Subject: battery rail cart with lifting deck

Hello,

We are fitting out one customer's profile works, bay by bay, and need a battery-driven transfer cart on rails with a deck that lifts. It runs under long loads on side stands, lifts them off and carries them lowered to the next stand. We expect about 20 carts a year, at 30,000 euros each.

The payload is 3 t, central across the deck and lying on at least 3.5 m of its length, perhaps at one end. The deck must offer at least 5.4 by 1.1 m; the whole cart must stay within 6.6 by 1.4 m. Above the rail, the deck may be no higher than 970 mm lowered and must reach 1,300 mm in no more than 40 s. It should stay level within 1.5%, wherever the load lies.

The track is laid: light rail of 18 kg/m, heads 40 mm wide and 700 mm apart inside, level. Travel 15 to 25 m/min, by radio remote. From full speed, an emergency stop must take less than 300 mm. A shift is 20 round trips of 50 m each way, with one lift at each end. The cart recharges overnight at our 48 V, 20 A charger: two sprung contacts, 36 mm apart in height, 290 mm above the rail, reaching 550 to 600 mm from the track's middle.

The hall is dry but dusty, and people walk beside the track. No hand may get into the lift from beside the cart, a stop must be in reach at every corner, and fitters need the raised deck held mechanically. EN 1570-1 applies to the lift. With a dead battery, the load must still come down. The hall crane sets the cart on the rails; empty, it may weigh 4,000 kg.

You have the usual shop and suppliers of a handling-equipment maker: machining, castings, sheet and structural work, mouldings, textiles, heat treatment, coating, hydraulics and electrics.

Regards,
Project office

**Design reasoning**

**What the load and the track ask**

I allow 3,600 kg for the empty cart, so 6,600 kg rolls. With the load on 3.5 m at one end of a 6 m deck, its middle lies 1.25 m off centre. On a 5 m wheelbase the nearer axle then takes 1,800 + 0.75 × 3,000 = 4,050 kg, or 20 kN a wheel. The lift raises the payload, the deck and part of the arms, about 41 kN.

The track is narrow, but a 3 t load would have to lie 3,600 × 370 / 3,000 + 370 = 814 mm from the middle to tip the cart. The deck ends at 630.

**Decisions**

1. **Deck of 6,000 by 1,260 mm.** This lies between the least deck and the largest cart allowed. The long beams, tubes and flats then come whole from 6 m bars, which serves the price.

2. **Two scissors in line.**
   - One scissor with 1,800 mm arms stands on only 1,358 mm when raised. A load 1.25 m off centre lies outside it.
   - One scissor with 3,600 mm arms starts at 9 degrees instead of 19, which doubles its thrust (cot 9.3° = 6.1, against 2.9).
   - Four upright cylinders need flow matching, and guides against side load.
   - Two scissors 2,520 mm apart carry both halves, and the deck pinned to both keeps them in step. Both fixed pivots are at the same end, so the deck rises straight.

3. **Low pivots set the height.** The lower pivots are 151 mm above the floor line, inside the girders, and the upper ones 582 mm higher. The deck top is then 895 mm above the wheel flanges' lowest point, 875 above the rail.

4. **Arms and joints.** The arms are 60 × 120 × 8 tube in S355; I estimate 170 MPa, still to be tested. Pins of 40 mm run in greased bronze bushes, whose seats are bored in line after welding. Shims take up the welded widths. The 80 mm rollers run in channels milled to 82, since rolled channel varies from 78 to 82 inside.

5. **Four cylinders, 70 bore, 200 stroke.**
   - At the start the deck moves 3.7 times as far as the rods, so each cylinder needs 41 × 3.7 / 4 = 38 kN. At 160 bar each gives 16 N/mm² × 3,848 mm² = 62 kN.
   - The geometry uses 189 mm of stroke for 600 mm of lift.
   - A 6 l/min pump moves the rods at 6.5 mm/s: 29 s.
   - The cylinders push each outer cross tube away from its arms, so welded collars hold it down.
   - A check valve holds the load, and each cylinder has a burst valve.

6. **Travel lowered, on solid rests.** Four posts and two middle rests carry the lowered deck, so the cylinders do not carry it on the way.

7. **One driven axle.** Two hub drives would double the gearboxes, motors and brakes, against the price.
   - A 1.1 kW motor gives 7 N m × 71 × 0.9 = about 445 N m at the axle. Rolling at 1.5% needs 6,600 × 9.81 × 0.015 × 0.15 = 146 N m.
   - 1,500 / 71 = 21 rpm on a 300 mm tread is 20 m/min.
   - The brake's 8 N m becomes 568 N m at the axle, under the gearbox's 800.

8. **Wheels and axles.** The flanges run inside the rails with 15 mm of play each side. With the cart hard over, the far rail head still lies on the tread. The C45 axle sees 20 kN × 111 mm = 2.2 kN m, and 0.3 more if a flange rubs with 2 kN at 150 mm from the axis. On a 62.5 mm circle, what the keyway leaves of the 70 mm seat, that is about 105 MPa. Spherical roller bearings tolerate the error of a welded frame.

9. **Girders of 12 mm plate, 395 deep.** At each corner a bent flange runs over the bearing housing and down behind it. The weight presses on the housing's top, its upright seat takes traction, and the wheelset comes out downward.

10. **A pleated skirt closes the gap.** Fixed side panels would have to cover 600 mm of travel within the lowered height. Pleats fold up. All panels are coated fabric, cut flat and pleated; in the program, a pleated TPU profile stands for the long ones.

11. **Struts set from outside.** A bar turns two struts per scissor into the path of the roller shaft, with the skirt closed. At 520 mm of lift, 41 kN × cot 37.8° / 4 = 13 kN each. With the load at one end I allow 25 kN.

12. **Lifting eyes that swivel.** The deck overhangs the girders, so the slings lean 15 degrees outward to a spreader frame. Each eye carries 3,600 / 4 / cos 15° = 932 kg, and is rated 4,500 in any direction.

**Power, cables and hoses**

- Four 12 V, 150 Ah blocks stand between the scissors. A shift takes 20 × (2 × 2.5 min × 28 A + 2 × 29 s × 62 A) = 67 Ah, and about 26 Ah for controls: 93 of 150.
- Cables and the rear scissor's hose run in ducts inside the girders. Hoses have slack at the moving cylinders.
- Charging works with the isolator key out, and blocks travel.
- A hand valve behind the front notch lowers a dead cart, and takes a hand pump to raise it.

**How the pieces are made at 20 carts a year**

- Plates and lugs: laser-cut, with no press tools to pay for. Pivot lugs are cut small and bored after welding, in one jig for chassis and deck.
- Beams, ribs, arms, tracks: sawn stock.
- Trays, boxes, straps: laser-cut and folded.
- Wheels and bearing housings: sand cast, with draft, and stock on the cut faces; simple patterns suit 80 of each a year.
- Axles, pins, rollers, bushes: turned; axle seats, pins and rollers are ground.
- Bought: gearbox, motor, brake, cylinders, power unit, bearings, batteries, controls, swivel eyes.

**Order of building**

1. Weld girders, cross members and end bays; bore the pivots; paint.
2. Fit switches, stop buttons and eyes, then the idle wheelset from below.
3. Lower the scissors in, slide them into their tracks, shim and pin.
4. Strap in the batteries; bolt on the struts; fit the driven wheelset.
5. Fit power unit, control box, cables and hoses.
6. Crane the deck on, slide its tracks over the rollers, and pin it.
7. Bleed, set valve and switches, test at 125% load, screw the floors and the skirt on.

For service, raise the deck, set the struts, lower the deck onto them and unscrew the skirt.

**Check against the brief**

| Target | Verdict |
|---|---|
| 3 t on 3.5 m | cylinders met: 38 of 62 kN. Axles not yet shown: their 105 MPa reverses at every turn, so fatigue at the press fit and keyway must be worked out, and the seat made thicker if it falls short. Arms to be tested, and their welded bosses worked out for 40 lifts a shift |
| Deck 5.4 × 1.1 m | met: 6.0 × 1.26 |
| Cart within 6.6 × 1.4 m | met: 6.002 over the skirt's corners × 1.26 |
| Lowered, at most 970 | met: 875 |
| Raised, at least 1,300 | met: about 1,465 where the top switch stops it |
| 40 s | met: 29 s at rated flow |
| Level within 1.5% | estimated under 1%; to be tested |
| Rails | met: flanges 670 over their outer sides, between heads 700 apart; the tread covers the far head |
| Dusty hall | wheel bearings sealed, pivots greased; the control box's lid still needs a gasket |
| 15 to 25 m/min, radio | met: 20 |
| Stop within 300 mm | 3.8 kN on 6,600 kg gives 0.10 m; about 0.15 with delay and rotor. With the load at the other end the braked axle bears 25 kN; sliding at a friction of 0.1, it stops in 0.15 m plus the delay; to be tested |
| One shift | met by the sum above: 93 of 150 Ah, or of 120 once the blocks have aged to 80% |
| Overnight charge, contacts | met: about 5 h at 20 A, then the slower finish; strips 578 from the middle, 563 to 593 with the rail play |
| No hand into the lift | not yet met: skirt all round above the chassis, and upright 3 mm sheets, welded in from the end cross beams up to the end bays' plates and holed only for the front cables, against a hand that comes past the wheels; but a hand fits under the girders, 70 mm above the rail. Screwed sheet floors must close the chassis from below between these beams, slotted only for the strut levers and clear of the arms' ends, which swing 17 mm below the girders. Still to be worked out is how they pass the levers, which swing 6 mm beside the arms and carry their sockets under a girder, without leaving room for a hand. A hand also fits under the cart's ends and up through the 260 × 60 mm cable hole in each bay plate, to where the deck comes down on its rests. Split sheet covers, cut close round the cables and hoses, must close these holes. The weight of floors and covers adds to the 3,600 kg, and any reach left past the wheels is to be tested |
| Stops at the corners | not yet met: there are four, but 376 mm above the rail and 145 mm in under the deck's edge, where ISO 13850 advises at least 600 mm above the floor. They must move up, for instance to the deck's side tubes, with cables that follow the lift |
| Deck held for service | four struts hold it. At 25 kN × 135 mm an open strut beam would see about 240 MPa in bending, and in S355 355 / 240 is under the usual 1.5 even without the twist. So an 8 mm cover boxes each beam in, with 26 mm holes that let the bolts and their socket through. At these holes bending gives about 90 MPa, and the twist of 25 kN × 21 mm = 525 N m adds less than 10 MPa of shear: together about 92, and 355 / 92 = 3.9. To be tested, also for the beam's own wall under the bearings' feet |
| Lowering when dead | met: hand valve |
| EN 1570-1 | open as long as a hand gets into the lift; the rest to be checked clause by clause, and to be tested |
| 4,000 kg | to be weighed on the first cart: the 3,600 kg estimate leaves 400, of which the upright sheets take 10 and the strut beams' covers 14; the floors and the cable holes' covers have the rest |
| 30,000 euros | not costed; stock sections, laser-cut plate, one drive and bought units serve it. Parts and shop hours must be priced before release |

Trade-offs I accept:
- The last half metre of deck takes only 1.5 t.
- The struts go in only from 560 mm of lift, 30 under the top switch.
- There is no hatch, so batteries and fuses are reached only with the deck up.
- The rear struts' bolts are reached only with the driven wheelset out.
- The deck overhangs the eyes, which sit below the centre of mass, so the cart must hang from the spreader frame, empty, never straight from one hook. We must therefore deliver that frame with the first cart, proof-loaded and with its slings fixed to it, at a cost still to be added.

The model that follows does not yet show the floors, the cable holes' covers, the higher stop buttons, the lid's gasket or the lifting frame. All but the frame hold up its release for building, as do the fatigue sums for axles and arms, and the pricing. The frame can follow, but no cart may be craned before it is there.

design.py (build123d, millimetres) builds the pieces and their assembly, and ends with product, the parts list, where each made piece names the folder of its shop programs. Its other words: bodies: what moves as one, the first standing still; joins: how the copies of a body hold; joints: a tree, each at 0 in the pose drawn; stops: copies that meet at the end of a range; loops: pins that close a linkage; couples: gears, screws, belts and cables; rolls: how it runs on the floor; cables: drawn only; order: each copy with the way it comes from, and how far; show: about six seconds of the product at work; along: threaded on before the wire is fixed; slings: cloth or cord fast to two bodies; carries: the load of its use; yearly: how many are made in a year; spec: the ratings, loads, sizes and flows of such a product; drives: what moves each axis; tools: tool points with their payload; unit: two parts of one bought reducer or screw. Part 1 of 4:

FILE: design.py
"""Battery rail transfer cart, 3 t, with a deck on two hydraulic scissors. x across the rails, y along them, z up."""

import math
from functools import cache

from build123d import *


# Deck
DECK_L, DECK_W, DECK_TOP = 6000, 1260, 895
MAT_T, DECK_T, DECK_LIP = 3, 10, 12
EDGE_TUBE = (50, 100, 5)  # width, height, wall
BEAM_TUBE, BEAM_X = (60, 100, 6), 450
RIB_CHANNEL = (80, 45, 6)
RIB_YS = (-2620, -1800, -1350, -930, -280, 750, 1180, 1600, 2260, 2620)  # clear of the arms' ends
DECK_FRAME_TOP = DECK_TOP - MAT_T - DECK_T
DECK_UNDER = DECK_FRAME_TOP - EDGE_TUBE[1]
EDGE_X, EDGE_Y = (size / 2 - DECK_LIP - EDGE_TUBE[0] / 2 for size in (DECK_W, DECK_L))
DECK_INNER_Y = EDGE_Y - EDGE_TUBE[0] / 2
DECK_SPAN = 2 * BEAM_X - BEAM_TUBE[0]

# Chassis
PLATE = 12
FRAME_X, FRAME_Y, FRAME_TOP, FRAME_UNDER, NOSE_UNDER = 515, 2985, 485, 90, 250
WEB_OUT = 475
WEB_IN, WEB_X = WEB_OUT - PLATE, WEB_OUT - PLATE / 2
FLANGE_TOP, NOSE_TOP = FRAME_UNDER + PLATE, NOSE_UNDER + PLATE
BOTTOM_FLAT, RIB_FLAT, POST_FLAT = (100, PLATE), (35, PLATE), (40, PLATE)
BAND_FLAT = (40, 40)
BAY_T, BAY_Y, BAY_LIP = PLATE, 2264, 3
BAY_UNDER = FRAME_TOP - BAY_T
SHORT_RIB_YS, LEVEL_RIB_Z = (2495, 2690), 179
CORNER_W, CORNER_R, CORNER_FOOT = 90, 20, 30
CORNER_X = FRAME_X - CORNER_W / 2
GUSSET_X, GUSSET_H, GUSSET_FLAT = 497, 45, 90
WINDOW_W, WINDOW_TOP = 76, 318
NOTCH_LOW_W, NOTCH_HIGH_W, NOTCH_TOP, NOTCH_R = 440, 360, 322, 25
# The cart is lifted empty, deck down, by four swivel eyes, whose rings turn into the line of the slings.
# It hangs from a spreader frame, never straight from one hook: over each pair of eyes a cross bar on a 60 degree bridle, whose slings lean 15 degrees outward, clear of the deck.
EYE_Y, EYE_Z, EYE_THREAD = 1620, 280, 30  # the ring turns clear of the charge box
EYE_RING, EYE_BAR, EYE_REACH = 60, 24, 55  # the ring's bore and section, and from the web to its middle
EYE_COLLAR_D, EYE_COLLAR_T, EYE_HUB_H, EYE_HUB_TOP_D = 65, 4, 24, 54
EYE_SHANK, EYE_JOURNAL_D, EYE_HEAD_D, EYE_HEAD_T, EYE_KEY, EYE_PLAY = 45, 34, 42, 10, 17, 0.2
STOP_Y, STOP_Z, STOP_PLATE, STOP_OPENING, STOP_SCREWS, STOP_DEEP = 2838, 396, 94, 60, 80, 29
THIN, CUP_T = 2, 3  # sheet of the button plates and the control box, and of the cups behind the plates
CROSS_CHANNEL = (140, 60, 8)
CROSS_END_Y, CROSS_MID_Y, CROSS_BAY_Y = 2260, 1260, 260  # the webs' faces
CROSS_TOP = FLANGE_TOP + CROSS_CHANNEL[0]
DUCT_TUBE, DUCT_L, DUCT_Z = (40, 80, 3), 1700, 360
DUCT_X = WEB_IN - DUCT_TUBE[0] / 2
POST_TUBE, POST_X, POST_Y = (40, 40, 4), 437, 2400
POST_L = DECK_UNDER - FRAME_TOP - PLATE
REST_Y, REST_T, REST_FOOT_Z = 100, 20, 410  # two more rests halve the lowered deck's span
CABLE_HOLE, CABLE_HOLE_Y, CABLE_HOLE_R, LINER = (260, 60), 2845, 15, 2  # in both bay plates
SHEET_T, SHEET_HOLE, SHEET_HOLE_AT, SHEET_HOLE_R = 3, (64, 30), (320, 402), 8  # upright sheets between the lift and the wheels; two cables cross the front one at a slant
SHEET_Y = BAY_Y + (PLATE - SHEET_T) / 2

# Wheelsets: inner gauge 700, light rail of 18 kg/m
AXLE_Y, TREAD_D, WHEEL_D = 2500, 300, 340
AXLE_Z = WHEEL_D / 2
WHEEL_X, WHEEL_W, WHEEL_FLANGE_W, WHEEL_ROOT_R, WHEEL_FLANK = 310, 100, 25, 5, 8
HUB_D, RIM_BORE, RECESS_DEEP, RECESS_DRAFT, RECESS_R = 120, 246, 25, 4, 8  # the same recess on the flange's side
CLAMP_HOLE, CLAMP_PCD, CLAMP_COUNT = 8, 183, 6  # hold the wheel on the mill's table
AXLE_D, WHEEL_BORE, GEAR_BORE, SEAL_BORE = 80, 70, 75, 68
BEARING_BORE, BEARING_D, BEARING_W, BEARING_X = 60, 110, 28, 452  # ISO 15 size 22212
PRESS, BUSH_PRESS, BEARING_PRESS, SLIDE_FIT, RUN_FIT = 0.06, 0.07, 0.02, 0.04, 0.07  # on the diameter
AXLE_END, AXLE_RELIEF_D, AXLE_RELIEF_W, AXLE_PITCH = 493, 57, 4, 2  # thread M60 x 2 for a KM12 nut
KEY_B, KEY_H, KEY_L, KEY_SHAFT_DEEP, KEY_HUB_DEEP = 20, 12, 80, 7.5, 4.9  # DIN 6885 A
SEAT = NOSE_UNDER - AXLE_Z  # from the axle to both seats of a housing
SEAT_Y = AXLE_Y - SEAT
LEG_Y = SEAT_Y - PLATE
HOUSING_X, HOUSING_W, HOUSING_BOSS_D, HOUSING_BOSS_W, HOUSING_BOSS_DRAFT, HOUSING_BOSS_R = 428, 72, 140, 12, 0.5, 3
FOOT_L, FOOT_T, FOOT_R, FOOT_BOLT, FOOT_HOLE = 122, 22, 12, 100, 17.5
SEAL_D, SEAL_W, SEAL_LIP_D, SEAL_LIP_W = 90, 10, 72, 4
HOUSING_NIPPLE_Z = 19
COVER_D, COVER_T, COVER_PCD, COVER_FACE_D = 156, 10, 130, 100
COVER_ROOM_D = 96  # round the bearing nut
COVER_SPIGOT = HOUSING_X + HOUSING_W - BEARING_X - BEARING_W - 0.2

# Travel drive
GEAR_RATIO, GEAR_X, GEAR_W, GEAR_R, GEAR_CENTRES, GEAR_TILT = 71, 160, 125, 100, 170, 40
GEAR_SEAT_X = 150
MOTOR_Y, MOTOR_Z = AXLE_Y + GEAR_CENTRES * math.cos(math.radians(GEAR_TILT)), AXLE_Z + GEAR_CENTRES * math.sin(math.radians(GEAR_TILT))
MOTOR_D, MOTOR_L, MOTOR_FLANGE_T, MOTOR_PCD, MOTOR_SHAFT = 135, 280, 12, 165, 19  # IEC 80 B5
BRAKE_D, BRAKE_L, BRAKE_PCD, BRAKE_DISC, BRAKE_PLATE, BRAKE_GAP = 103, 42.8, 90, 7, 6, 0.2
SMALL_LUG_REACH, SMALL_LUG_R, SMALL_LUG_HOLE = 55, 25, 16.5
TORQUE_PIN_Z = BAY_UNDER - SMALL_LUG_REACH
TORQUE_SCREWS = ((0, 60), (60, 0))  # from the motor's axis
TORQUE_X = GEAR_X + GEAR_W + PLATE / 2
TORQUE_SLOT, TORQUE_PLAY = 6, 3  # towards the axle, and to each lug: they take up the weldment's error
TORQUE_GRIP = 3 * PLATE + 2 * TORQUE_PLAY

# Scissors
ARM_TUBE, ARM_HALF, ARM_OVER, CAP_T, CAP_VENT = (60, 120, 8), 900, 50, 3, 4
INNER_X, OUTER_X = 278, 360
STROKE = 600
TRACK_CHANNEL, TRACK_WAY = (100, 50, 10), 82  # rolled channel is 78 to 82 inside (EN 10279), so the way between its flanges is milled
TRACK_FLANGE = (TRACK_CHANNEL[0] - TRACK_WAY) / 2
ROLLER_D, ROLLER_W, ROLLER_X = 80, 28, 413
DRY_BUSH_D, DRY_BUSH_L, DRY_BUSH_FLANGE_D, DRY_BUSH_T = 44, 26, 53, 2  # PTFE-lined, ISO 3547
LOW_Z = FLANGE_TOP + TRACK_FLANGE + ROLLER_D / 2
HIGH_Z = DECK_UNDER - TRACK_FLANGE - ROLLER_D / 2
ARM_ANGLE, ARM_RAISED = (math.degrees(math.asin((HIGH_Z - LOW_Z + lift) / (2 * ARM_HALF))) for lift in (0, STROKE))
SPAN = 2 * ARM_HALF * math.cos(math.radians(ARM_ANGLE))
ROLLER_RUN = SPAN - 2 * ARM_HALF * math.cos(math.radians(ARM_RAISED))
FRAME_LUG_REACH, DECK_LUG_REACH, LUG_T, LUG_R = 100, 70, 15, 45
# One jig that carries both pivot lines bores the welded chassis and the welded deck, so that their spacings agree; the lugs' holes are cut PIVOT_STOCK small for it.
PIVOT_YS, PIVOT_STOCK = (-CROSS_END_Y + FRAME_LUG_REACH, CROSS_BAY_Y + FRAME_LUG_REACH), 12
TRACK_L, TRACK_OVER, WAY_IN, TRACK_STOP_FLAT = 455, 45, 90, (40, 20)
TRACK_PLAY = TRACK_WAY - ROLLER_D
PIN_D, BOSS_D, BOSS_L, BUSH_D, BUSH_L, BUSH_FLANGE_D, BUSH_FLANGE_T = 40, 70, 72, 48, 28, 58, 3
BUSH_BORE = PIN_D + 0.06  # pressing closes it to the pin's size
END_PLAY, WELD_GAP = 0.5, 0.2
PIN_FIT = 0.1  # 40 d9, in greased bushes whose seats are bored in line after welding
HUB = BOSS_L + 2 * (BUSH_FLANGE_T + END_PLAY)
SHIM_T = 3  # shims are cut 1 to 6 thick, and picked on assembly to take up the welded widths
FORK = HUB + 2 * SHIM_T
LUG_OFF = (FORK + LUG_T) / 2
SHAFT_D, SHAFT_END = 50, 449
SHAFT_SHOULDER = ROLLER_X - END_PLAY
SHAFT_GROOVE_X = ROLLER_X + ROLLER_W + DRY_BUSH_T + END_PLAY
CLIP_40, CLIP_30 = (37.5, 1.75, 4.4, 6), (28.6, 1.5, 3.5, 5)  # DIN 471: groove, thickness, width, lug
KEEPER_L, KEEPER_W, KEEPER_T, KEEPER_DEEP, KEEPER_PITCH, PIN_NOSE = 76, 25, 8, 7, 50, 6  # after DIN 15058
KEEPER_OFF = PIN_D / 2 - KEEPER_DEEP + KEEPER_W / 2
PIVOT_PIN_L = PIN_NOSE + KEEPER_T + 2 * LUG_T + FORK + 2
PIVOT_GREASE = PIN_NOSE + KEEPER_T + LUG_T + FORK / 2
HEAD_D, HEAD_T, DISC_PCD = 55, 8, 27
CENTRE_PIN_L = 2 * (HUB + SHIM_T)  # two shims share this room: one between the arms, the rest under the keeper disc
CENTRE_GREASE = (HUB / 2, CENTRE_PIN_L - HUB / 2)
GREASE_WAY, GREASE_CROSS, NIPPLE_D, NIPPLE_DEEP = 7, 4, 8, 9  # nipples DIN 71412, M8 x 1
CROSS_TUBE = (100, 100, 8)
# The cylinders push each outer cross tube away from the arms that it lies on: a collar at each end, welded round the tube and to the arm's inner side, holds it down
COLLAR_FOOT, COLLAR_TOP, COLLAR_LAP, COLLAR_RIM, COLLAR_R, COLLAR_T, COLLAR_PLAY = 200, 140, 100, 20, 20, 8, 1
RAM_X, RAM_BASE, RAM_HEAD = 130, 580, 250  # from the middle, and from the centre pin along the inner and the outer arms
RAM_CLOSED, RAM_PIN, RAM_EYE_W, RAM_PORT, RAM_PORTS = 425, 30, 35, 16.7, (66, 312)
RAM_LUG_REACH, RAM_LUG_R, RAM_LUG_BASE = 38, 32, 76
RAM_RISE = ARM_TUBE[1] / 2 - RAM_LUG_REACH  # the rod's pin lies above the arms' axis, which eases the start
RAM_LUG_OFF = RAM_EYE_W / 2 + END_PLAY + LUG_T / 2
RAM_GRIP = 2 * RAM_LUG_OFF + LUG_T
RAM_PIN_HEAD_D, RAM_PIN_HEAD_T, RAM_PIN_L = 56, 6, RAM_GRIP + 6
RAM_PIN_SCREW = 22  # a screw through the head keeps the pin from turning in its lugs
EYE_BUSH_D, EYE_BUSH_L = 34, 30  # PTFE-lined, ISO 3547: 44 MPa at the rated load
RAM_LINES = [Vector(RAM_BASE, 0).rotate(Axis.Z, a) + Vector(-RAM_HEAD, RAM_RISE).rotate(Axis.Z, -a) for a in (ARM_ANGLE, ARM_RAISED)]
RAM_LOW, RAM_HIGH = (line.length for line in RAM_LINES)
RAM_ANGLE = RAM_LINES[0].get_angle(Vector(1, 0))

# Safety struts: two on a cross shaft for each scissor, close beside its outer arms. A bar in the socket under the +x girder swings them from outside, with 90 N.
# They drop in from 560 of lift up, 30 under the top switch, and hold the deck at 520 with its load, 13 kN each
PROP_X, PROP_REACH, PROP_LEAN = 310, 80, 10  # stowed, they lean past upright
PROP_YS = (-CROSS_BAY_Y - PROP_REACH, CROSS_END_Y - PROP_REACH)
PROP_L, PROP_W, PROP_T, PROP_HUB_R = 400, 40, 15, 28  # from the hinge to the middle of the fork
PROP_SEAT_R, PROP_FINGER, PROP_JAW, PROP_NECK = 26, 80, 12, 50
PROP_SHAFT_D, PROP_BORE = 30, 30.5
PROP_BEARING_T, PROP_BEARING_FOOT, PROP_BOLTS, PROP_TAP_DEEP, PROP_DRILL_DEEP = 20, 80, 40, 21, 27
PROP_ACCESS = 26  # lets a bolt and its socket through the strut beam's cover
PROP_BEARING_X = PROP_X + (PROP_T + PROP_BEARING_T) / 2 + END_PLAY
LEVER_X, LEVER_L, LEVER_W, LEVER_T, LEVER_END_R = 396, 112, 24, 10, 15
PROP_SHAFT_XS = (-PROP_BEARING_X - PROP_BEARING_T, LEVER_X + LEVER_T)
SOCKET_TUBE, SOCKET_L = (20, 3), 80  # diameter, wall
LEVER_ANGLE = math.degrees(math.acos((LOW_Z - FRAME_UNDER + SOCKET_TUBE[0] / 2) / LEVER_L))  # from plumb: stowed, the socket lies against the girder's underside
BAR_D, BAR_L, BAR_AT, BAR_CLIP_XS = 12, 380, (140, 2935), (-30, 50)  # the bar is kept in two clips behind the rear notch

# Lift switches
TAB_W, TAB_T, TAB_NOSE, TOP_TAB_L = 40, 8, 30, 200  # the tabs of the lift's two switches
TOP_SWITCH_AT = (TRACK_CHANNEL[1] - WEB_IN, PIVOT_YS[1] + SPAN - ROLLER_RUN - 152, FLANGE_TOP + TRACK_CHANNEL[0] + TAB_W / 2)  # an outer arm covers it and stops the pump at about 590 of lift
BOTTOM_SWITCH_AT = (-POST_X, POST_Y - POST_TUBE[0] / 2 - TAB_NOSE, DECK_UNDER - 22)  # it looks up at the deck's beam

# Skirt
CLOTH, FOLD_R, FOLD_DEEP, FOLD_SHALLOW, PATCH_X = 0.8, 1, 62, 55, 340
INNER_FOLDS = (505, 513, 521, 529, 537, 546, 557, 607, 672, 762)
OUTER_FOLDS = (491, 499, 507, 515, 524, 540, 575, 640, 705)
HEM_LOW, HEM_HIGH = FRAME_TOP + 0.5, DECK_UNDER - 0.5
RAIL_FLAT, STRIP_FLAT = (8, 20), (3, 16)  # the hems lie between a welded rail and a screwed strip
RAIL_X, RAIL_Y = WEB_IN + RAIL_FLAT[0], DECK_INNER_Y  # outer faces
RAIL_ZS = (FRAME_TOP + RAIL_FLAT[1] / 2, DECK_UNDER - RAIL_FLAT[1] / 2)
SIDE_STRIP_L, END_STRIP_L = 2920, 930
SIDE_STRIP_Y = RAIL_Y / 2
SIDE_STRIP_DRILL = 7.5  # wide for M6: the long strip and its rail are drilled apart
SEAM_Y = 1468  # each side is sewn from four panels
SIDE_STRIP_HOLES, END_STRIP_HOLES = tuple(245 * k for k in range(-5, 6, 2)), (-430, -250, 0, 250, 430)
SIDE_SCREWS = tuple(s * SIDE_STRIP_Y + y for s in (-1, 1) for y in SIDE_STRIP_HOLES)

# Fittings under the ends and on the side
# Each end has a limit switch for the way in which it leads, so that its cam lies beyond the wheels' run: the flange is 270 behind the roller, and the ramp takes 140.
HANGER_ANGLE, SWITCH_HANGER_AT, SWITCH_HANGER_Z = (40, 40, 5), (-285, -2866), 90
SWITCH_SCREWS = ((22, 20), (22, 60))  # from the angle's corner and lower end
SENSOR_HANGER_Y, SENSOR_HANGER_Z, SENSOR_BOLT_ZS = -2909, 120, (205, 285)
SLIDE_W, SLIDE_T, SLIDE_R, SLIDE_TOP, SLIDE_FOOT_Z, SLIDE_FOOT_L, SLIDE_SLOT, SENSOR_REACH = 40, 8, 12, 310, 78, 85, 104, 30
SENSOR_D, SENSOR_L, SENSOR_NUT_H = 18, 42, 4  # M18 x 1
BEACON_X, BEACON_Y, BEACON_Z, BEACON_FLAT, BEACON_SCREWS = 135, 2920, 262, (80, 6), 56
BEACON_HANGER_L = BAY_UNDER - BEACON_Z + BEACON_FLAT[0] / 2
CHARGE_Y, CHARGE_Z, CHARGE_BOX, CHARGE_T = 1800, 310, (220, 96, 85), 3
CHARGE_PAD, CHARGE_STRIP = (204, 84, 15), (130, 20, 3)
CHARGE_SCREWS, STRIP_SCREWS = (180, 60), (100, 36)

# Battery, power unit and controls
BATTERY, BATTERY_X, BATTERY_POST, BATTERY_POST_H = (172, 485, 240), 236, 205, 20
PALM_T, PALM_REACH = 3, 33  # cable lugs and the terminal fuse
TRAY_T, TRAY_W, TRAY_L, TRAY_RIM = 5, 430, 505, 45
TRAY_TOP = CROSS_TOP + TRAY_T
STRAP_T, STRAP_W, STRAP_R, STRAP_BOLTS = 3, 50, 3, 400
STRAP_FOAM = (STRAP_W, 320, 7)  # 10 thick, as squeezed
PUMP_Y, PUMP_Z, PUMP_BOLTS = -2700, 115, (60, 170)
TEE_AT, TEE, TEE_BOLTS, TEE_NIPPLES = (-180, -2430), (120, 50, 40), 96, ((0, -1), (-25, 1), (25, 1))
HAND_VALVE_AT, HAND_VALVE, HAND_VALVE_BOLTS = (-130, -2915), (160, 40, 40), 140  # under the bay plate, in reach through the front notch
HAND_PORT_XS, HAND_PORT_Z, NIPPLE_L = (60, 20), 23, 15  # pressure, tank
JUNCTION_Y, JUNCTION, JUNCTION_SCREWS = -2720, (160, 100, 60), 180
BOX_Y, BOX, BOX_LIP, LID_RIM = 2570, (600, 340, 170), 26, 20
LID_SCREWS = [(x, s * (BOX[1] / 2 + 14)) for x in (-250, 0, 250) for s in (-1, 1)]
PANEL, BOX_BOLTS = (580, 300, 6), (550, 270)
PANEL_TOP = FRAME_TOP + THIN + PANEL[2]
GLAND_Z, GLAND_HOLE = 125, 20.5  # glands M20 x 1.5
INNER_GLANDS = {"top switch": -205, "bottom switch": -160, "front stops": 40, "pump plus": 85, "pump minus": 130, "battery minus": 175, "trunk": 220, "charger": 265}
OUTER_GLANDS = {"charging lead": -265, "battery plus": -220, "brake": -110, "beacon": -66, "motor": -22, "left stop": 22, "right stop": 66, "rear limit": 110, "antenna": 220}
ISOLATOR_AT, ISOLATOR, ISOLATOR_SCREWS, ISOLATOR_NECK = (-250, 2900), (60, 60, 60), 76, 24  # its key hangs under the bay plate, in reach from the cart's end
ANTENNA_AT, ANTENNA, ANTENNA_SCREWS = (340, 2900), (30, 30, 24), 46  # outside the steel box, behind the skirt
CLIP_D, CLIP_R, CLIP_SCREW = 12, 8.8, 15  # P-clips
DRIVE_CLIPS, PUMP_CLIPS, TRUNK_CLIPS = [(-370, 2570)], [(300, -2440), (350, -2440)], [(120, -2440), (170, -2440)]
UNIT_FOOT = 5
UNITS = {  # place on the panel, size, distance between its two screws
    "diode": ((-215, -60), (60, 40, 36), 76),
    "fuses": ((-215, 20), (90, 36, 36), 106),
    "main contactor": ((-215, 85), (60, 56, 70), 76),
    "pump contactor": ((-110, -60), (60, 56, 70), 76),
    "controller": ((-40, 60), (170, 110, 50), 186),
    "converter": ((30, -65), (110, 70, 38), 126),
    "receiver": ((180, 75), (120, 70, 45), 136),
    "safety relay": ((-40, -122), (100, 24, 80), 116),
}
BOARD_AT, BOARD, BOARD_HOLES, BOARD_LIFT = (195, -45), (140, 100, 2), (130, 90), 10
BOARD_TERMINALS = {"trunk": (38, -40), "top switch": (11, -40), "bottom switch": (-4, -40), "24 V in": (-24, -40), "contactors": (-44, -40),
                   "controller": (45, 40), "brake": (26, 40), "beacon": (15, 40), "rear limit": (4, 40), "safety relay": (-10, 40), "receiver": (-38, 40)}

X, Y, Z = Vector(1, 0, 0), Vector(0, 1, 0), Vector(0, 0, 1)
SIDES = (-1, 1)
CORNERS = [(sx, sy) for sx in SIDES for sy in SIDES]
ON_FLOOR = (Align.CENTER, Align.CENTER, Align.MIN)
UNDER_FLOOR = (Align.CENTER, Align.CENTER, Align.MAX)
CLEARANCE = {3: 3.4, 4: 4.5, 5: 5.5, 6: 6.6, 8: 9, 10: 11, 12: 13.5, 16: 17.5, 30: 33}
COARSE = {3: 0.5, 4: 0.7, 5: 0.8, 6: 1, 8: 1.25, 10: 1.5, 12: 1.75, 16: 2, 30: 3.5}


def grid(size, centre=(0, 0)):
    """The four corners of a rectangular hole pattern."""
    return [(centre[0] + sx * size[0] / 2, centre[1] + sy * size[1] / 2) for sx, sy in CORNERS]


def pair(pitch, centre=(0, 0)):
    return [(centre[0] + s * pitch / 2, centre[1]) for s in SIDES]


def ring(pcd, count, start=45):
    return [(pcd / 2 * math.cos(a), pcd / 2 * math.sin(a)) for a in (math.radians(start + 360 * k / count) for k in range(count))]


# Tapped holes: thread and places
WEB_TAPS = [(5, [p for s in SIDES for p in grid((STOP_SCREWS, STOP_SCREWS), (s * STOP_Y, STOP_Z))])]
PUMP_BAY_TAPS = [(10, grid(PUMP_BOLTS, (0, -PUMP_Y))), (8, [(-x, -y) for x, y in pair(TEE_BOLTS, TEE_AT) + pair(HAND_VALVE_BOLTS, HAND_VALVE_AT)]), (5, pair(JUNCTION_SCREWS, (0, -JUNCTION_Y))),
                 (6, [(-x - CLIP_SCREW, -y) for x, y in PUMP_CLIPS + TRUNK_CLIPS])]
DRIVE_BAY_TAPS = [(8, grid(BOX_BOLTS, (0, BOX_Y))), (5, pair(ISOLATOR_SCREWS, ISOLATOR_AT) + pair(ANTENNA_SCREWS, ANTENNA_AT)),
                  (6, [(x + CLIP_SCREW, y) for x, y in DRIVE_CLIPS] + [(x, BAR_AT[1] - CLIP_SCREW) for x in BAR_CLIP_XS])]
PANEL_TAPS = [(5, [p for place, _, pitch in UNITS.values() for p in pair(pitch, place)]), (3, grid(BOARD_HOLES, BOARD_AT))]
FRAME_LUG_TAPS = [(8, [(-KEEPER_OFF, s * KEEPER_PITCH / 2) for s in SIDES])]
DECK_LUG_TAPS = [(8, pair(KEEPER_PITCH, (0, KEEPER_OFF)))]
RAM_LUG_TAPS = [(6, [(RAM_PIN_SCREW, 0)])]

# Centre lines of the bent pieces, as (y, z)
CORNER_LINE = [(FRAME_Y - PLATE, NOSE_UNDER + PLATE / 2), (SEAT_Y - PLATE / 2, NOSE_UNDER + PLATE / 2), (SEAT_Y - PLATE / 2, CORNER_FOOT)]
CUP_LINE = [(y * (STOP_OPENING + CUP_T) / 2, -z * (STOP_DEEP + CUP_T / 2)) for y, z in ((-1, 0), (-1, 1), (1, 1), (1, 0))]
SLIDE_LINE = [(-SLIDE_T / 2, SLIDE_TOP), (-SLIDE_T / 2, SLIDE_FOOT_Z + SLIDE_T / 2), (SLIDE_FOOT_L, SLIDE_FOOT_Z + SLIDE_T / 2)]
STRAP_Y, STRAP_Z = BATTERY[0] + STRAP_R + STRAP_T / 2, BATTERY[2] + STRAP_FOAM[2] + STRAP_T / 2
STRAP_LINE = [(-TRAY_W / 2, STRAP_T / 2), (-STRAP_Y, STRAP_T / 2), (-STRAP_Y, STRAP_Z), (STRAP_Y, STRAP_Z), (STRAP_Y, STRAP_T / 2), (TRAY_W / 2, STRAP_T / 2)]


def u_line(width, height, t):
    """Centre line of a U of these outside sizes that stands on z = 0."""
    half = (width - t) / 2
    return [(-half, height), (-half, t / 2), (half, t / 2), (half, height)]


TRAY_LINE = u_line(TRAY_L, TRAY_RIM, TRAY_T)
LID_LINE = u_line(BOX[1] + 2 * BOX_LIP + 4 * THIN, LID_RIM, THIN)
BOX_LINE = [(-BOX[1] / 2 - BOX_LIP, BOX[2] - THIN / 2), *u_line(BOX[1], BOX[2] - THIN / 2, THIN), (BOX[1] / 2 + BOX_LIP, BOX[2] - THIN / 2)]


# ---------------------------------------------------------------- stock sections and common features


def tube_section(w, h, wall):
    with BuildSketch() as section:
        RectangleRounded(w, h, 1.5 * wall)
        RectangleRounded(w - 2 * wall, h - 2 * wall, 0.5 * wall, mode=Mode.SUBTRACT)
    return section.sketch


def channel_section(w, h, wall):
    with BuildSketch() as section:
        Rectangle(w, h, align=(Align.CENTER, Align.MIN))
        with Locations((0, wall)):
            Rectangle(w - 2 * wall, h, align=(Align.CENTER, Align.MIN), mode=Mode.SUBTRACT)
    return section.sketch


def angle_section(w, h, wall):
    with BuildSketch() as section:
        Rectangle(w, h, align=Align.MIN)
        with Locations((wall, wall)):
            Rectangle(w, h, align=Align.MIN, mode=Mode.SUBTRACT)
    return section.sketch


def flat_section(w, h):
    with BuildSketch() as section:
        Rectangle(w, h)
    return section.sketch


def sawn(section, length, hole=0, along=()):
    """A length of stock along z, about its middle, with a row of holes across it along x."""
    with BuildPart() as bar:
        extrude(section, amount=length / 2, both=True)
        if hole:
            with Locations(*[Location((0, 0, z), (0, 90, 0)) for z in along]):
                Hole(hole / 2)
    return bar.part


def plate(outline, t, taps=()):
    """A flat piece on z = 0 with its tapped holes."""
    with BuildPart() as blank:
        extrude(outline, amount=t, dir=Z)
        for d, places in taps:
            with Locations(*places):
                Hole(d / 2)
    return blank.part


def bent_section(line, t, r, plane=Plane.YZ):
    """Sheet of thickness t along a centre line, with inside radius r."""
    with BuildSketch(plane) as section:
        with BuildLine():
            FilletPolyline(*line, radius=r + t / 2)
        trace(line_width=t)
    return section.sketch


def turned_section(points):
    """Half the section of a round piece, from (radius, z)."""
    with BuildSketch(Plane.XZ) as section:
        with BuildLine():
            Polyline(*points, close=True)
        make_face()
    return section.sketch


def turned(points):
    with BuildPart() as piece:
        revolve(turned_section(points), axis=Axis.Z)
    return piece.part


def blind_hole(d, depth, thread=0, thread_depth=0):
    """The room of a hole drilled down from z = 0, with its point and its thread."""
    mouth = [(thread / 2, 0), (thread / 2, -thread_depth), (d / 2, -thread_depth)] if thread else [(d / 2, 0)]
    return turned([(0, 0), *mouth, (d / 2, -depth), (0, -depth - 0.3 * d)])


def lug_outline(reach, low, high, r, hole):
    """A lug round a hole at the origin; its foot lies at x = -reach, from y = low to high."""
    def touch(y, side):
        angle = math.atan2(y, -reach) - side * math.acos(r / math.hypot(reach, y))
        return r * math.cos(angle), r * math.sin(angle)

    with BuildSketch() as lug:
        with BuildLine():
            Polyline(touch(high, 1), (-reach, high), (-reach, low), touch(low, -1))
            ThreePointArc(touch(low, -1), (r, 0), touch(high, 1))
        make_face()
        Circle(hole / 2, mode=Mode.SUBTRACT)
    return lug.sketch


# ---------------------------------------------------------------- chassis


def web_outline(cable_hole):
    bend = CORNER_R + PLATE
    window = (AXLE_Y + FOOT_BOLT - WINDOW_W / 2, AXLE_Y + FOOT_BOLT + WINDOW_W / 2)
    with BuildSketch() as web:
        with BuildLine():
            Polyline((0, FLANGE_TOP), (LEG_Y, FLANGE_TOP), (LEG_Y, NOSE_TOP - bend))
            RadiusArc((LEG_Y, NOSE_TOP - bend), (LEG_Y + bend, NOSE_TOP), bend)
            Polyline((LEG_Y + bend, NOSE_TOP), (window[0], NOSE_TOP), (window[0], WINDOW_TOP), (window[1], WINDOW_TOP), (window[1], NOSE_TOP), (FRAME_Y - PLATE, NOSE_TOP),
                     (FRAME_Y - PLATE, BAY_UNDER), (BAY_Y, BAY_UNDER), (BAY_Y, FRAME_TOP), (0, FRAME_TOP))
            mirror(about=Plane.YZ)
        make_face()
        fillet(web.vertices().filter_by_position(Axis.Y, WINDOW_TOP - 1, WINDOW_TOP + 1), 6)
        with Locations(*pair(2 * STOP_Y, (0, STOP_Z))):
            RectangleRounded(STOP_OPENING + 10, STOP_OPENING + 10, 6, mode=Mode.SUBTRACT)
        with Locations(*pair(2 * EYE_Y, (0, EYE_Z))):
            Circle(CLEARANCE[EYE_THREAD] / 2, mode=Mode.SUBTRACT)
        if cable_hole:
            with Locations((CHARGE_Y, CHARGE_Z)):
                Circle(20 / 2, mode=Mode.SUBTRACT)  # M20 x 1.5 for the gland of the charging cable
    return web.sketch


def make_left_web():
    return plate(web_outline(False), PLATE, WEB_TAPS)


def make_right_web():
    return plate(web_outline(True), PLATE, WEB_TAPS)


def make_bottom_flange():
    return sawn(flat_section(*BOTTOM_FLAT), 2 * LEG_Y)


def make_top_band():
    return sawn(flat_section(*BAND_FLAT), 2 * BAY_Y)


def make_corner_flange():
    with BuildPart() as flange:
        extrude(bent_section(CORNER_LINE, PLATE, CORNER_R), amount=CORNER_W / 2, both=True)
        with Locations((0, AXLE_Y + FOOT_BOLT, NOSE_TOP), Location((0, LEG_Y, AXLE_Z - FOOT_BOLT), (90, 0, 0))):
            Hole(FOOT_HOLE / 2, PLATE)
    return flange.part


def make_short_rib():
    return sawn(flat_section(*RIB_FLAT), BAY_UNDER - NOSE_TOP)


def make_long_rib():
    return sawn(flat_section(*POST_FLAT), BAY_UNDER - FLANGE_TOP)


def make_level_rib():
    return sawn(flat_section(*RIB_FLAT), LEG_Y - BAY_Y - PLATE)


def make_gusset():
    with BuildSketch() as outline:
        Polygon((0, 0), (BAY_Y - LEG_Y, 0), (-GUSSET_FLAT, -GUSSET_H), (0, -GUSSET_H), align=None)
    return plate(outline.sketch, PLATE)


def make_end_plate():
    with BuildSketch() as outline:
        with Locations((0, NOSE_UNDER)):
            Rectangle(2 * FRAME_X, BAY_UNDER - NOSE_UNDER, align=(Align.CENTER, Align.MIN))
        Polygon((-NOTCH_LOW_W / 2, NOSE_UNDER), (NOTCH_LOW_W / 2, NOSE_UNDER), (NOTCH_HIGH_W / 2, NOTCH_TOP), (-NOTCH_HIGH_W / 2, NOTCH_TOP), align=None, mode=Mode.SUBTRACT)
        fillet(outline.vertices().filter_by_position(Axis.Y, NOTCH_TOP - 1, NOTCH_TOP + 1), NOTCH_R)
    return plate(outline.sketch, PLATE)


def bay_outline(drive_end):
    with BuildSketch() as bay:
        with Locations((0, BAY_Y)):
            Rectangle(2 * FRAME_X, FRAME_Y + BAY_LIP - BAY_Y, align=(Align.CENTER, Align.MIN))
        with Locations((0, CABLE_HOLE_Y)):
            RectangleRounded(*CABLE_HOLE, CABLE_HOLE_R, mode=Mode.SUBTRACT)
        if drive_end:
            with Locations(ISOLATOR_AT):
                Circle(ISOLATOR_NECK / 2 + 1, mode=Mode.SUBTRACT)
    return bay.sketch


def make_pump_bay_plate():
    return plate(bay_outline(False), BAY_T, PUMP_BAY_TAPS)


def make_drive_bay_plate():
    return plate(bay_outline(True), BAY_T, DRIVE_BAY_TAPS)


def end_sheet(cable_hole):
    """Closes the way from the wheels into the lift, between an end cross beam and the bay plate."""
    with BuildSketch() as outline:
        with Locations((0, CROSS_TOP)):
            Rectangle(2 * WEB_IN - WELD_GAP, BAY_UNDER - CROSS_TOP, align=(Align.CENTER, Align.MIN))
        if cable_hole:
            with Locations(SHEET_HOLE_AT):
                RectangleRounded(*SHEET_HOLE, SHEET_HOLE_R, mode=Mode.SUBTRACT)
    return plate(outline.sketch, SHEET_T)


def make_front_sheet():
    return end_sheet(True)


def make_rear_sheet():
    return end_sheet(False)


def make_cross_member():
    return sawn(channel_section(*CROSS_CHANNEL), 2 * WEB_IN)


STRUT_BEAM_HOLES = [(LOW_Z - (FLANGE_TOP + CROSS_TOP) / 2 + s * PROP_BOLTS / 2, sx * PROP_BEARING_X) for sx, s in CORNERS]


def make_strut_beam():
    """A cross member that takes the struts' thrust, close to the girders."""
    with BuildPart() as beam:
        extrude(channel_section(*CROSS_CHANNEL), amount=WEB_IN, both=True)
        with Locations(*[Location((x, 0, z), (90, 0, 0)) for x, z in STRUT_BEAM_HOLES]):
            Hole(CLEARANCE[10] / 2, CROSS_CHANNEL[2])
    return beam.part


def make_closing_plate():
    """Boxes in a cross member that the pivot lugs would twist."""
    return plate(flat_section(2 * WEB_IN - WELD_GAP, CROSS_CHANNEL[0] - 2 * CROSS_CHANNEL[2] - WELD_GAP), CROSS_CHANNEL[2])


def make_strut_beam_cover():
    """Boxes in a strut beam, which the struts would bend and twist."""
    return plate(flat_section(2 * WEB_IN - WELD_GAP, CROSS_CHANNEL[0] - 2 * CROSS_CHANNEL[2] - WELD_GAP), CROSS_CHANNEL[2], [(PROP_ACCESS, [(x, -z) for z, x in STRUT_BEAM_HOLES])])


def make_track():
    with BuildPart() as track:
        extrude(channel_section(*TRACK_CHANNEL), amount=TRACK_L / 2, both=True)
        with Locations((0, TRACK_CHANNEL[2], 0)):
            Box(TRACK_WAY, TRACK_CHANNEL[1], TRACK_L, align=(Align.CENTER, Align.MIN, Align.CENTER), mode=Mode.SUBTRACT)
    return track.part


def make_track_stop():
    return sawn(flat_section(*TRACK_STOP_FLAT), TRACK_WAY - WELD_GAP)


def make_duct():
    return sawn(tube_section(*DUCT_TUBE), DUCT_L)


def make_frame_lug():
    return plate(lug_outline(FRAME_LUG_REACH, -LUG_R, CROSS_TOP - LOW_Z - 7, LUG_R, PIN_D), LUG_T, FRAME_LUG_TAPS)


def make_small_lug():
    return plate(lug_outline(SMALL_LUG_REACH, -35, 35, SMALL_LUG_R, SMALL_LUG_HOLE), PLATE)


def make_rest_post():
    return sawn(tube_section(*POST_TUBE), POST_L)


def make_rest_pad():
    return sawn(flat_section(*POST_FLAT), POST_FLAT[0])


def make_middle_rest():
    inside, outside, rail = POST_X - POST_TUBE[0] / 2, POST_X + POST_TUBE[0] / 2, FRAME_TOP + RAIL_FLAT[1]
    with BuildSketch() as outline:
        Polygon((POST_X, REST_FOOT_Z), (WEB_IN, REST_FOOT_Z), (WEB_IN, rail), (outside, rail + 20), (outside, DECK_UNDER), (inside, DECK_UNDER), (inside, REST_FOOT_Z + 40), align=None)
    return plate(outline.sketch, REST_T)


def make_safety_strut():
    """Lies along -x when it is set: its finger rests on the roller shaft, which runs under it into the fork as the deck sinks."""
    half, top, under, tip = PROP_W / 2, SHAFT_D / 2, SHAFT_D / 2 - 2 * PROP_SEAT_R, -PROP_L - PROP_FINGER
    with BuildSketch() as outline:
        with BuildLine():
            Polyline((-PROP_L, under), (-PROP_L, under - PROP_JAW), (PROP_NECK / 2 - PROP_L, under - PROP_JAW), (PROP_NECK - PROP_L, -half), (0, -half), (0, half), (PROP_NECK - PROP_L, half),
                     (-PROP_L, top + half), (tip, top + PROP_JAW), (tip, top), (-PROP_L, top))
            RadiusArc((-PROP_L, top), (PROP_SEAT_R - PROP_L, top - PROP_SEAT_R), PROP_SEAT_R)
            RadiusArc((PROP_SEAT_R - PROP_L, top - PROP_SEAT_R), (-PROP_L, under), PROP_SEAT_R)
        make_face()
        chamfer([v for v in outline.vertices() if math.dist((v.X, v.Y), (-PROP_L, under)) < 0.01], 4)
        Circle(PROP_HUB_R)
        Circle((PROP_SHAFT_D + WELD_GAP) / 2, mode=Mode.SUBTRACT)
    return plate(outline.sketch, PROP_T)


def make_strut_shaft():
    with BuildPart() as shaft:
        Cylinder(PROP_SHAFT_D / 2, PROP_SHAFT_XS[1] - PROP_SHAFT_XS[0], align=ON_FLOOR)
    return shaft.part


def make_strut_bearing():
    with BuildPart() as bearing:
        extrude(lug_outline(PROP_REACH, -PROP_BEARING_FOOT / 2, PROP_BEARING_FOOT / 2, PROP_HUB_R, PROP_BORE), amount=PROP_BEARING_T, dir=Z)
        with Locations(*[Location((-PROP_REACH, s * PROP_BOLTS / 2, PROP_BEARING_T / 2), (0, -90, 0)) for s in SIDES]):
            add(blind_hole(8.5, PROP_DRILL_DEEP, 10, PROP_TAP_DEEP), mode=Mode.SUBTRACT)
    return bearing.part


def make_strut_lever():
    with BuildSketch() as outline:
        Circle(PROP_HUB_R)
        Rectangle(LEVER_L, LEVER_W, align=(Align.MIN, Align.CENTER))
        with Locations((LEVER_L, 0)):
            Circle(LEVER_END_R)
        Circle((PROP_SHAFT_D + WELD_GAP) / 2, mode=Mode.SUBTRACT)
    return plate(outline.sketch, LEVER_T)


def make_strut_socket():
    d, wall = SOCKET_TUBE
    return make_ring(d - 2 * wall, d, SOCKET_L)


def make_strut_bar():
    with BuildPart() as bar:
        Cylinder(BAR_D / 2, BAR_L)
    return bar.part


def switch_tab(length):
    """The slot for the switch lies at the origin, and the tab runs on along +x."""
    with BuildSketch() as outline:
        with Locations((-TAB_NOSE, 0)):
            Rectangle(length, TAB_W, align=(Align.MIN, Align.CENTER))
        fillet(outline.vertices().group_by(Axis.X)[0], 8)
        SlotOverall(2 * SENSOR_D, SENSOR_D + 0.5, mode=Mode.SUBTRACT)
    return plate(outline.sketch, TAB_T)


def make_top_switch_tab():
    return switch_tab(TOP_TAB_L)


def make_bottom_switch_tab():
    return switch_tab(2 * TAB_NOSE)


def make_side_rail():
    return sawn(flat_section(*RAIL_FLAT), 2 * RAIL_Y, 6, SIDE_SCREWS)


def make_end_rail():
    return sawn(flat_section(*RAIL_FLAT), 2 * WEB_IN, 6, END_STRIP_HOLES)


def make_stop_plate():
    with BuildSketch() as outline:
        RectangleRounded(STOP_PLATE, STOP_PLATE, 4)
        RectangleRounded(STOP_OPENING, STOP_OPENING, 2, mode=Mode.SUBTRACT)
        with GridLocations(STOP_SCREWS, STOP_SCREWS, 2, 2):
            Circle(CLEARANCE[5] / 2, mode=Mode.SUBTRACT)
    return plate(outline.sketch, THIN)


def make_stop_cup():
    with BuildPart() as cup:
        extrude(bent_section(CUP_LINE, CUP_T, CUP_T), amount=STOP_OPENING / 2, both=True)
        Hole(22.3 / 2)  # IEC 60947-5-1 panel hole
    return cup.part


def make_switch_hanger():
    with BuildPart() as hanger:
        extrude(angle_section(*HANGER_ANGLE), amount=BAY_UNDER - SWITCH_HANGER_Z)
        with Locations(*[Location((x, 0, z), (90, 0, 0)) for x, z in SWITCH_SCREWS]):
            Hole(5 / 2)
    return hanger.part


def make_sensor_hanger():
    with BuildPart() as hanger:
        extrude(angle_section(*HANGER_ANGLE), amount=BAY_UNDER - SENSOR_HANGER_Z)
        with Locations(*[Location((HANGER_ANGLE[0] / 2, 0, z - SENSOR_HANGER_Z), (90, 0, 0)) for z in SENSOR_BOLT_ZS]):
            Hole(CLEARANCE[8] / 2)
    return hanger.part


def make_sensor_slide():
    with BuildPart() as slide:
        extrude(bent_section(SLIDE_LINE, SLIDE_T, SLIDE_R), amount=SLIDE_W / 2, both=True)
        with BuildSketch(Plane.XZ):
            with Locations((0, sum(SENSOR_BOLT_ZS) / 2)):
                SlotOverall(SLIDE_SLOT, CLEARANCE[8], rotation=90)
        extrude(amount=SLIDE_T, mode=Mode.SUBTRACT)
        with Locations((0, SENSOR_REACH, 0)):
            Hole((SENSOR_D + 0.5) / 2, SLIDE_TOP)
    return slide.part


CLINCH_HOLE = 6.4


def make_beacon_hanger():
    with BuildSketch() as outline:
        with Locations((0, -BEACON_FLAT[0] / 2)):
            Rectangle(BEACON_FLAT[0], BEACON_HANGER_L, align=(Align.CENTER, Align.MIN))
        fillet(outline.vertices().group_by(Axis.Y)[0], 8)
        with Locations(*pair(BEACON_SCREWS)):
            Circle(CLEARANCE[5] / 2, mode=Mode.SUBTRACT)
        Circle(7, mode=Mode.SUBTRACT)
    return plate(outline.sketch, BEACON_FLAT[1])


def make_charge_box():
    # The corner seams are welded shut after folding; they are drawn as folded
    length, width, height = CHARGE_BOX
    with BuildPart() as box:
        extrude(bent_section(u_line(width, height, CHARGE_T), CHARGE_T, CHARGE_T), amount=length / 2 - 2 * CHARGE_T, both=True)
        extrude(bent_section(u_line(length, height, CHARGE_T), CHARGE_T, CHARGE_T, Plane.XZ), amount=width / 2 - 2 * CHARGE_T, both=True)
        with GridLocations(*CHARGE_SCREWS, 2, 2):
            Hole(CLINCH_HOLE / 2)
        Hole(22)  # lets a socket reach the gland
    return box.part


def make_battery_tray():
    with BuildPart() as tray:
        extrude(bent_section(TRAY_LINE, TRAY_T, TRAY_T), amount=TRAY_W / 2, both=True)
        with Locations(*pair(STRAP_BOLTS)):
            Hole(CLEARANCE[8] / 2)
        with GridLocations(BATTERY[0], BATTERY[1] / 2, 2, 2):
            Hole(25)  # vents and drains
    return tray.part


def make_battery_strap():
    with BuildPart() as strap:
        extrude(bent_section(STRAP_LINE, STRAP_T, STRAP_R), amount=STRAP_W / 2, both=True)
        with GridLocations(0, STRAP_BOLTS, 1, 2):
            Hole(CLEARANCE[8] / 2)
    return strap.part


# ---------------------------------------------------------------- wheelsets


def wheel_section(grow=0, draft=0):
    """Flange at z = 0. The casting has `grow` of stock on the faces that are cut, and draft on the tread."""
    flank = WHEEL_FLANK * math.tan(math.radians(30))
    rim, tread, bore, low, high = WHEEL_D / 2 + grow, TREAD_D / 2 + grow, WHEEL_BORE / 2 - 2 * grow, -grow, WHEEL_W + grow
    if grow:
        outside = [(rim, low), (rim + draft / 3, WHEEL_FLANGE_W + grow), (tread + draft, WHEEL_FLANGE_W + 2 * grow), (tread, high)]
        inside = [(bore, high), (bore, low)]
    else:
        outside = [(rim - 3, low), (rim, 3), (rim, WHEEL_FLANGE_W - flank), (rim - WHEEL_FLANK, WHEEL_FLANGE_W), (tread, WHEEL_FLANGE_W), (tread, high - 3), (tread - 3, high)]
        inside = [(bore + 1, high), (bore, high - 1), (bore, 1), (bore + 1, low)]
    out = grow * RECESS_DRAFT / RECESS_DEEP
    recess = [(HUB_D / 2 - out, -grow), (HUB_D / 2 + RECESS_DRAFT, RECESS_DEEP), (RIM_BORE / 2 - RECESS_DRAFT, RECESS_DEEP), (RIM_BORE / 2 + out, -grow)]
    with BuildSketch() as section:
        Polygon(*recess, *outside, *[(r, WHEEL_W - z) for r, z in recess[::-1]], *inside, align=None)
        fillet([v for v in section.vertices() if v.X < RIM_BORE / 2 and 10 < v.Y < WHEEL_W - 10], RECESS_R)
        fillet([v for v in section.vertices() if RIM_BORE / 2 < v.X < WHEEL_D / 2 - WHEEL_FLANK - 1 and 10 < v.Y < WHEEL_W / 2], WHEEL_ROOT_R)
    return Plane.XZ * section.sketch


def make_wheel():
    with BuildPart() as wheel:
        revolve(wheel_section(), axis=Axis.Z)
        Box(WHEEL_BORE / 2 + KEY_HUB_DEEP, KEY_B, WHEEL_W, align=(Align.MIN, Align.CENTER, Align.MIN), mode=Mode.SUBTRACT)
        with Locations(*ring(CLAMP_PCD, CLAMP_COUNT, 30)):
            Hole(CLAMP_HOLE / 2)
    return wheel.part


def axle_end(gearbox):
    """One end's outline as (radius, distance from the middle), from the middle outward."""
    wheel, seal, bearing, thread = (WHEEL_BORE + PRESS) / 2, SEAL_BORE / 2, (BEARING_BORE + BEARING_PRESS) / 2, BEARING_BORE / 2
    relief, land = BEARING_X + BEARING_W - 1, WHEEL_X + WHEEL_W + 2
    gear = (GEAR_BORE - SLIDE_FIT) / 2
    start = [(AXLE_D / 2, GEAR_SEAT_X), (gear, GEAR_SEAT_X), (gear, WHEEL_X - 0.5), (gear - 0.5, WHEEL_X)] if gearbox else [(AXLE_D / 2, WHEEL_X)]
    return [*start, (wheel, WHEEL_X), (wheel, land - 2), (seal, land + 2), (seal, BEARING_X - 3), (seal - 1, BEARING_X), (bearing, BEARING_X), (bearing, relief),
            (AXLE_RELIEF_D / 2, relief), (AXLE_RELIEF_D / 2, relief + AXLE_RELIEF_W), (thread, relief + AXLE_RELIEF_W), (thread, AXLE_END - 1.5), (thread - 1.5, AXLE_END)]


def axle_keys(gearbox):
    """Middle of each keyway and the radius there."""
    return [(s * (WHEEL_X + WHEEL_W / 2), WHEEL_BORE / 2) for s in SIDES] + [((GEAR_SEAT_X + WHEEL_X) / 2, GEAR_BORE / 2)] * gearbox


def axle(gearbox):
    with BuildPart() as shaft:
        revolve(turned_section([(0, -AXLE_END), *[(r, -z) for r, z in axle_end(False)[::-1]], *axle_end(gearbox), (0, AXLE_END)]), axis=Axis.Z)
        for z, r in axle_keys(gearbox):
            with BuildSketch(Plane.YZ.offset(r - KEY_SHAFT_DEEP)):
                with Locations((0, z)):
                    SlotOverall(KEY_L, KEY_B, rotation=90)
            extrude(amount=KEY_H, mode=Mode.SUBTRACT)
    return shaft.part


def make_driven_axle():
    return axle(True)


def make_idle_axle():
    return axle(False)


def housing_outline():
    """The seats face +x and +y."""
    with BuildSketch() as outline:
        Circle(SEAT)
        with Locations((SEAT, 0)):
            Rectangle(FOOT_T, FOOT_L, align=Align.MAX)
        with Locations((0, SEAT)):
            Rectangle(FOOT_L, FOOT_T, align=Align.MAX)
        fillet([v for v in outline.vertices() if abs(math.hypot(v.X, v.Y) - SEAT) < 0.01 and abs(max(v.X, v.Y) - SEAT + FOOT_T) < 0.01], FOOT_R)
    return outline.sketch

HOUSING_BORE = [(BEARING_D / 2 + 1, HOUSING_W), (BEARING_D / 2, HOUSING_W - 1), (BEARING_D / 2, BEARING_X - HOUSING_X), (SEAL_D / 2 + 0.7, BEARING_X - HOUSING_X),
                (SEAL_D / 2, BEARING_X - HOUSING_X - 2), (SEAL_D / 2, SEAL_LIP_W), (SEAL_LIP_D / 2, SEAL_LIP_W), (SEAL_LIP_D / 2, 0)]
HOUSING_NIPPLE = Plane((-SEAT / math.sqrt(2), -SEAT / math.sqrt(2), HOUSING_NIPPLE_Z), z_dir=(-1, -1, 0)).location
COVER_TAP_DEEP, COVER_DRILL_DEEP = 14, 20


def housing_boss():
    r, top = HOUSING_BOSS_D / 2, HOUSING_BOSS_W
    with BuildPart() as boss:
        with BuildSketch(Plane.XZ) as section:
            Polygon((0, 0), (r - HOUSING_BOSS_DRAFT, 0), (r, top), (SEAT - 2, top), (SEAT - 2, top + 1), (0, top + 1), align=None)
            fillet([v for v in section.vertices() if r - 1 < v.X < r + 1], HOUSING_BOSS_R)
        revolve(axis=Axis.Z)
    return boss.part


def make_bearing_housing():
    with BuildPart() as housing:
        add(housing_boss())
        extrude(Pos(0, 0, HOUSING_BOSS_W) * housing_outline(), amount=HOUSING_W - HOUSING_BOSS_W, dir=Z)
        revolve(turned_section([(0, HOUSING_W), *HOUSING_BORE, (0, 0)]), axis=Axis.Z, mode=Mode.SUBTRACT)
        with Locations(Location((SEAT, -FOOT_BOLT, CORNER_X - HOUSING_X), (0, 90, 0)), Location((-FOOT_BOLT, SEAT, CORNER_X - HOUSING_X), (-90, 0, 0))):
            Hole(FOOT_HOLE / 2, FOOT_T)
        with Locations(*[(x, y, HOUSING_W) for x, y in ring(COVER_PCD, 4)]):
            add(blind_hole(5, COVER_DRILL_DEEP, 6, COVER_TAP_DEEP), mode=Mode.SUBTRACT)
        with Locations(HOUSING_NIPPLE):
            add(blind_hole(GREASE_WAY, SEAT - SEAL_D / 2 + 2, NIPPLE_D, NIPPLE_DEEP), mode=Mode.SUBTRACT)
    return housing.part


COVER_SPIGOT_R = (BEARING_D - 0.1) / 2
COVER_FACE = [(0, COVER_T), (COVER_FACE_D / 2 - 1, COVER_T), (COVER_FACE_D / 2, COVER_T - 1), (COVER_D / 2 - 2, COVER_T - 1), (COVER_D / 2, COVER_T - 3)]
COVER_BACK = [(COVER_SPIGOT_R - 1, -COVER_SPIGOT), (COVER_SPIGOT_R, 1 - COVER_SPIGOT), (COVER_SPIGOT_R, 0), (COVER_D / 2, 0)]
COVER_SINK = 13.5  # ISO 10642 M6


def make_bearing_cover():
    with BuildPart() as cover:
        revolve(turned_section([*COVER_FACE, *COVER_BACK[::-1], (COVER_ROOM_D / 2, -COVER_SPIGOT), (COVER_ROOM_D / 2, 0), (0, 0)]), axis=Axis.Z)
        with Locations(*[(x, y, COVER_T - 1) for x, y in ring(COVER_PCD, 4)]):
            CounterSinkHole(CLEARANCE[6] / 2, COVER_SINK / 2, COVER_T, 90)
    return cover.part


def make_torque_arm():
    pin = (0, TORQUE_PIN_Z - MOTOR_Z)
    with BuildSketch() as outline:
        Polygon(pin, *TORQUE_SCREWS, align=None)
        offset(amount=SMALL_LUG_R)
        with Locations(*TORQUE_SCREWS):
            Circle(CLEARANCE[12] / 2, mode=Mode.SUBTRACT)
        with Locations(pin):
            SlotCenterToCenter(TORQUE_SLOT, SMALL_LUG_HOLE, math.degrees(math.atan2(TORQUE_PIN_Z - AXLE_Z, MOTOR_Y - AXLE_Y)), mode=Mode.SUBTRACT)
    return plate(outline.sketch, PLATE)


# ---------------------------------------------------------------- scissors

ARM_HOLES = ((-ARM_HALF, BOSS_D), (0, BOSS_D), (ARM_HALF, SHAFT_D))


def make_scissor_arm():
    with BuildPart() as arm:
        extrude(tube_section(*ARM_TUBE), amount=ARM_HALF + ARM_OVER, both=True)
        for z, d in ARM_HOLES:
            with Locations(Location((0, 0, z), (0, 90, 0))):
                Hole(d / 2)
    return arm.part


def tube_cap(w, h, wall):
    with BuildSketch() as outline:
        RectangleRounded(w - 2 * wall - WELD_GAP, h - 2 * wall - WELD_GAP, 0.5 * wall)
        Circle(CAP_VENT / 2, mode=Mode.SUBTRACT)
    return plate(outline.sketch, CAP_T)


def make_arm_cap():
    return tube_cap(*ARM_TUBE)


def make_cross_tube_cap():
    return tube_cap(*CROSS_TUBE)


def make_boss():
    r, bore, half = (BOSS_D - WELD_GAP) / 2, BUSH_D / 2, BOSS_L / 2
    return turned([(bore + 1, -half), (r - 0.5, -half), (r, 0.5 - half), (r, half - 0.5), (r - 0.5, half), (bore + 1, half), (bore, half - 1), (bore, 1 - half)])


BUSH_R = (BUSH_D + BUSH_PRESS) / 2
BUSH_OUTSIDE = [(BUSH_R - 0.5, BUSH_L), (BUSH_R, BUSH_L - 1.5), (BUSH_R, 0), (BUSH_FLANGE_D / 2, 0), (BUSH_FLANGE_D / 2, -BUSH_FLANGE_T)]


def make_bush():
    bore = BUSH_BORE / 2
    return turned([*BUSH_OUTSIDE, (bore + 0.5, -BUSH_FLANGE_T), (bore, 0.5 - BUSH_FLANGE_T), (bore, BUSH_L - 0.5), (bore + 0.5, BUSH_L)])


def make_shim():
    with BuildSketch() as outline:
        Circle(BUSH_FLANGE_D / 2)
        Circle((PIN_D + 0.5) / 2, mode=Mode.SUBTRACT)
    return plate(outline.sketch, SHIM_T)


def make_roller():
    r, bore = ROLLER_D / 2, DRY_BUSH_D / 2
    return turned([(bore + 1, 0), (r - 1.5, 0), (r, 1.5), (r, ROLLER_W - 1.5), (r - 1.5, ROLLER_W), (bore + DRY_BUSH_T, ROLLER_W), (bore, ROLLER_W - DRY_BUSH_T), (bore, 1)])


PIN_R, JOURNAL_R, RAM_PIN_R = (PIN_D - PIN_FIT) / 2, (PIN_D - RUN_FIT) / 2, (RAM_PIN - RUN_FIT) / 2


def clip_groove(r, start, clip):
    return [(r, start), (clip[0] / 2, start), (clip[0] / 2, start + clip[1] + 0.1), (r, start + clip[1] + 0.1)]


def make_roller_shaft():
    end = [(SHAFT_D / 2, SHAFT_SHOULDER), (JOURNAL_R, SHAFT_SHOULDER), *clip_groove(JOURNAL_R, SHAFT_GROOVE_X, CLIP_40), (JOURNAL_R, SHAFT_END - 1), (JOURNAL_R - 1, SHAFT_END), (0, SHAFT_END)]
    return turned([*[(r, -z) for r, z in end[::-1]], *end])


def make_inner_cross_tube():
    return sawn(tube_section(*CROSS_TUBE), 2 * INNER_X - ARM_TUBE[0])


def make_outer_cross_tube():
    return sawn(tube_section(*CROSS_TUBE), 2 * OUTER_X + ARM_TUBE[0])
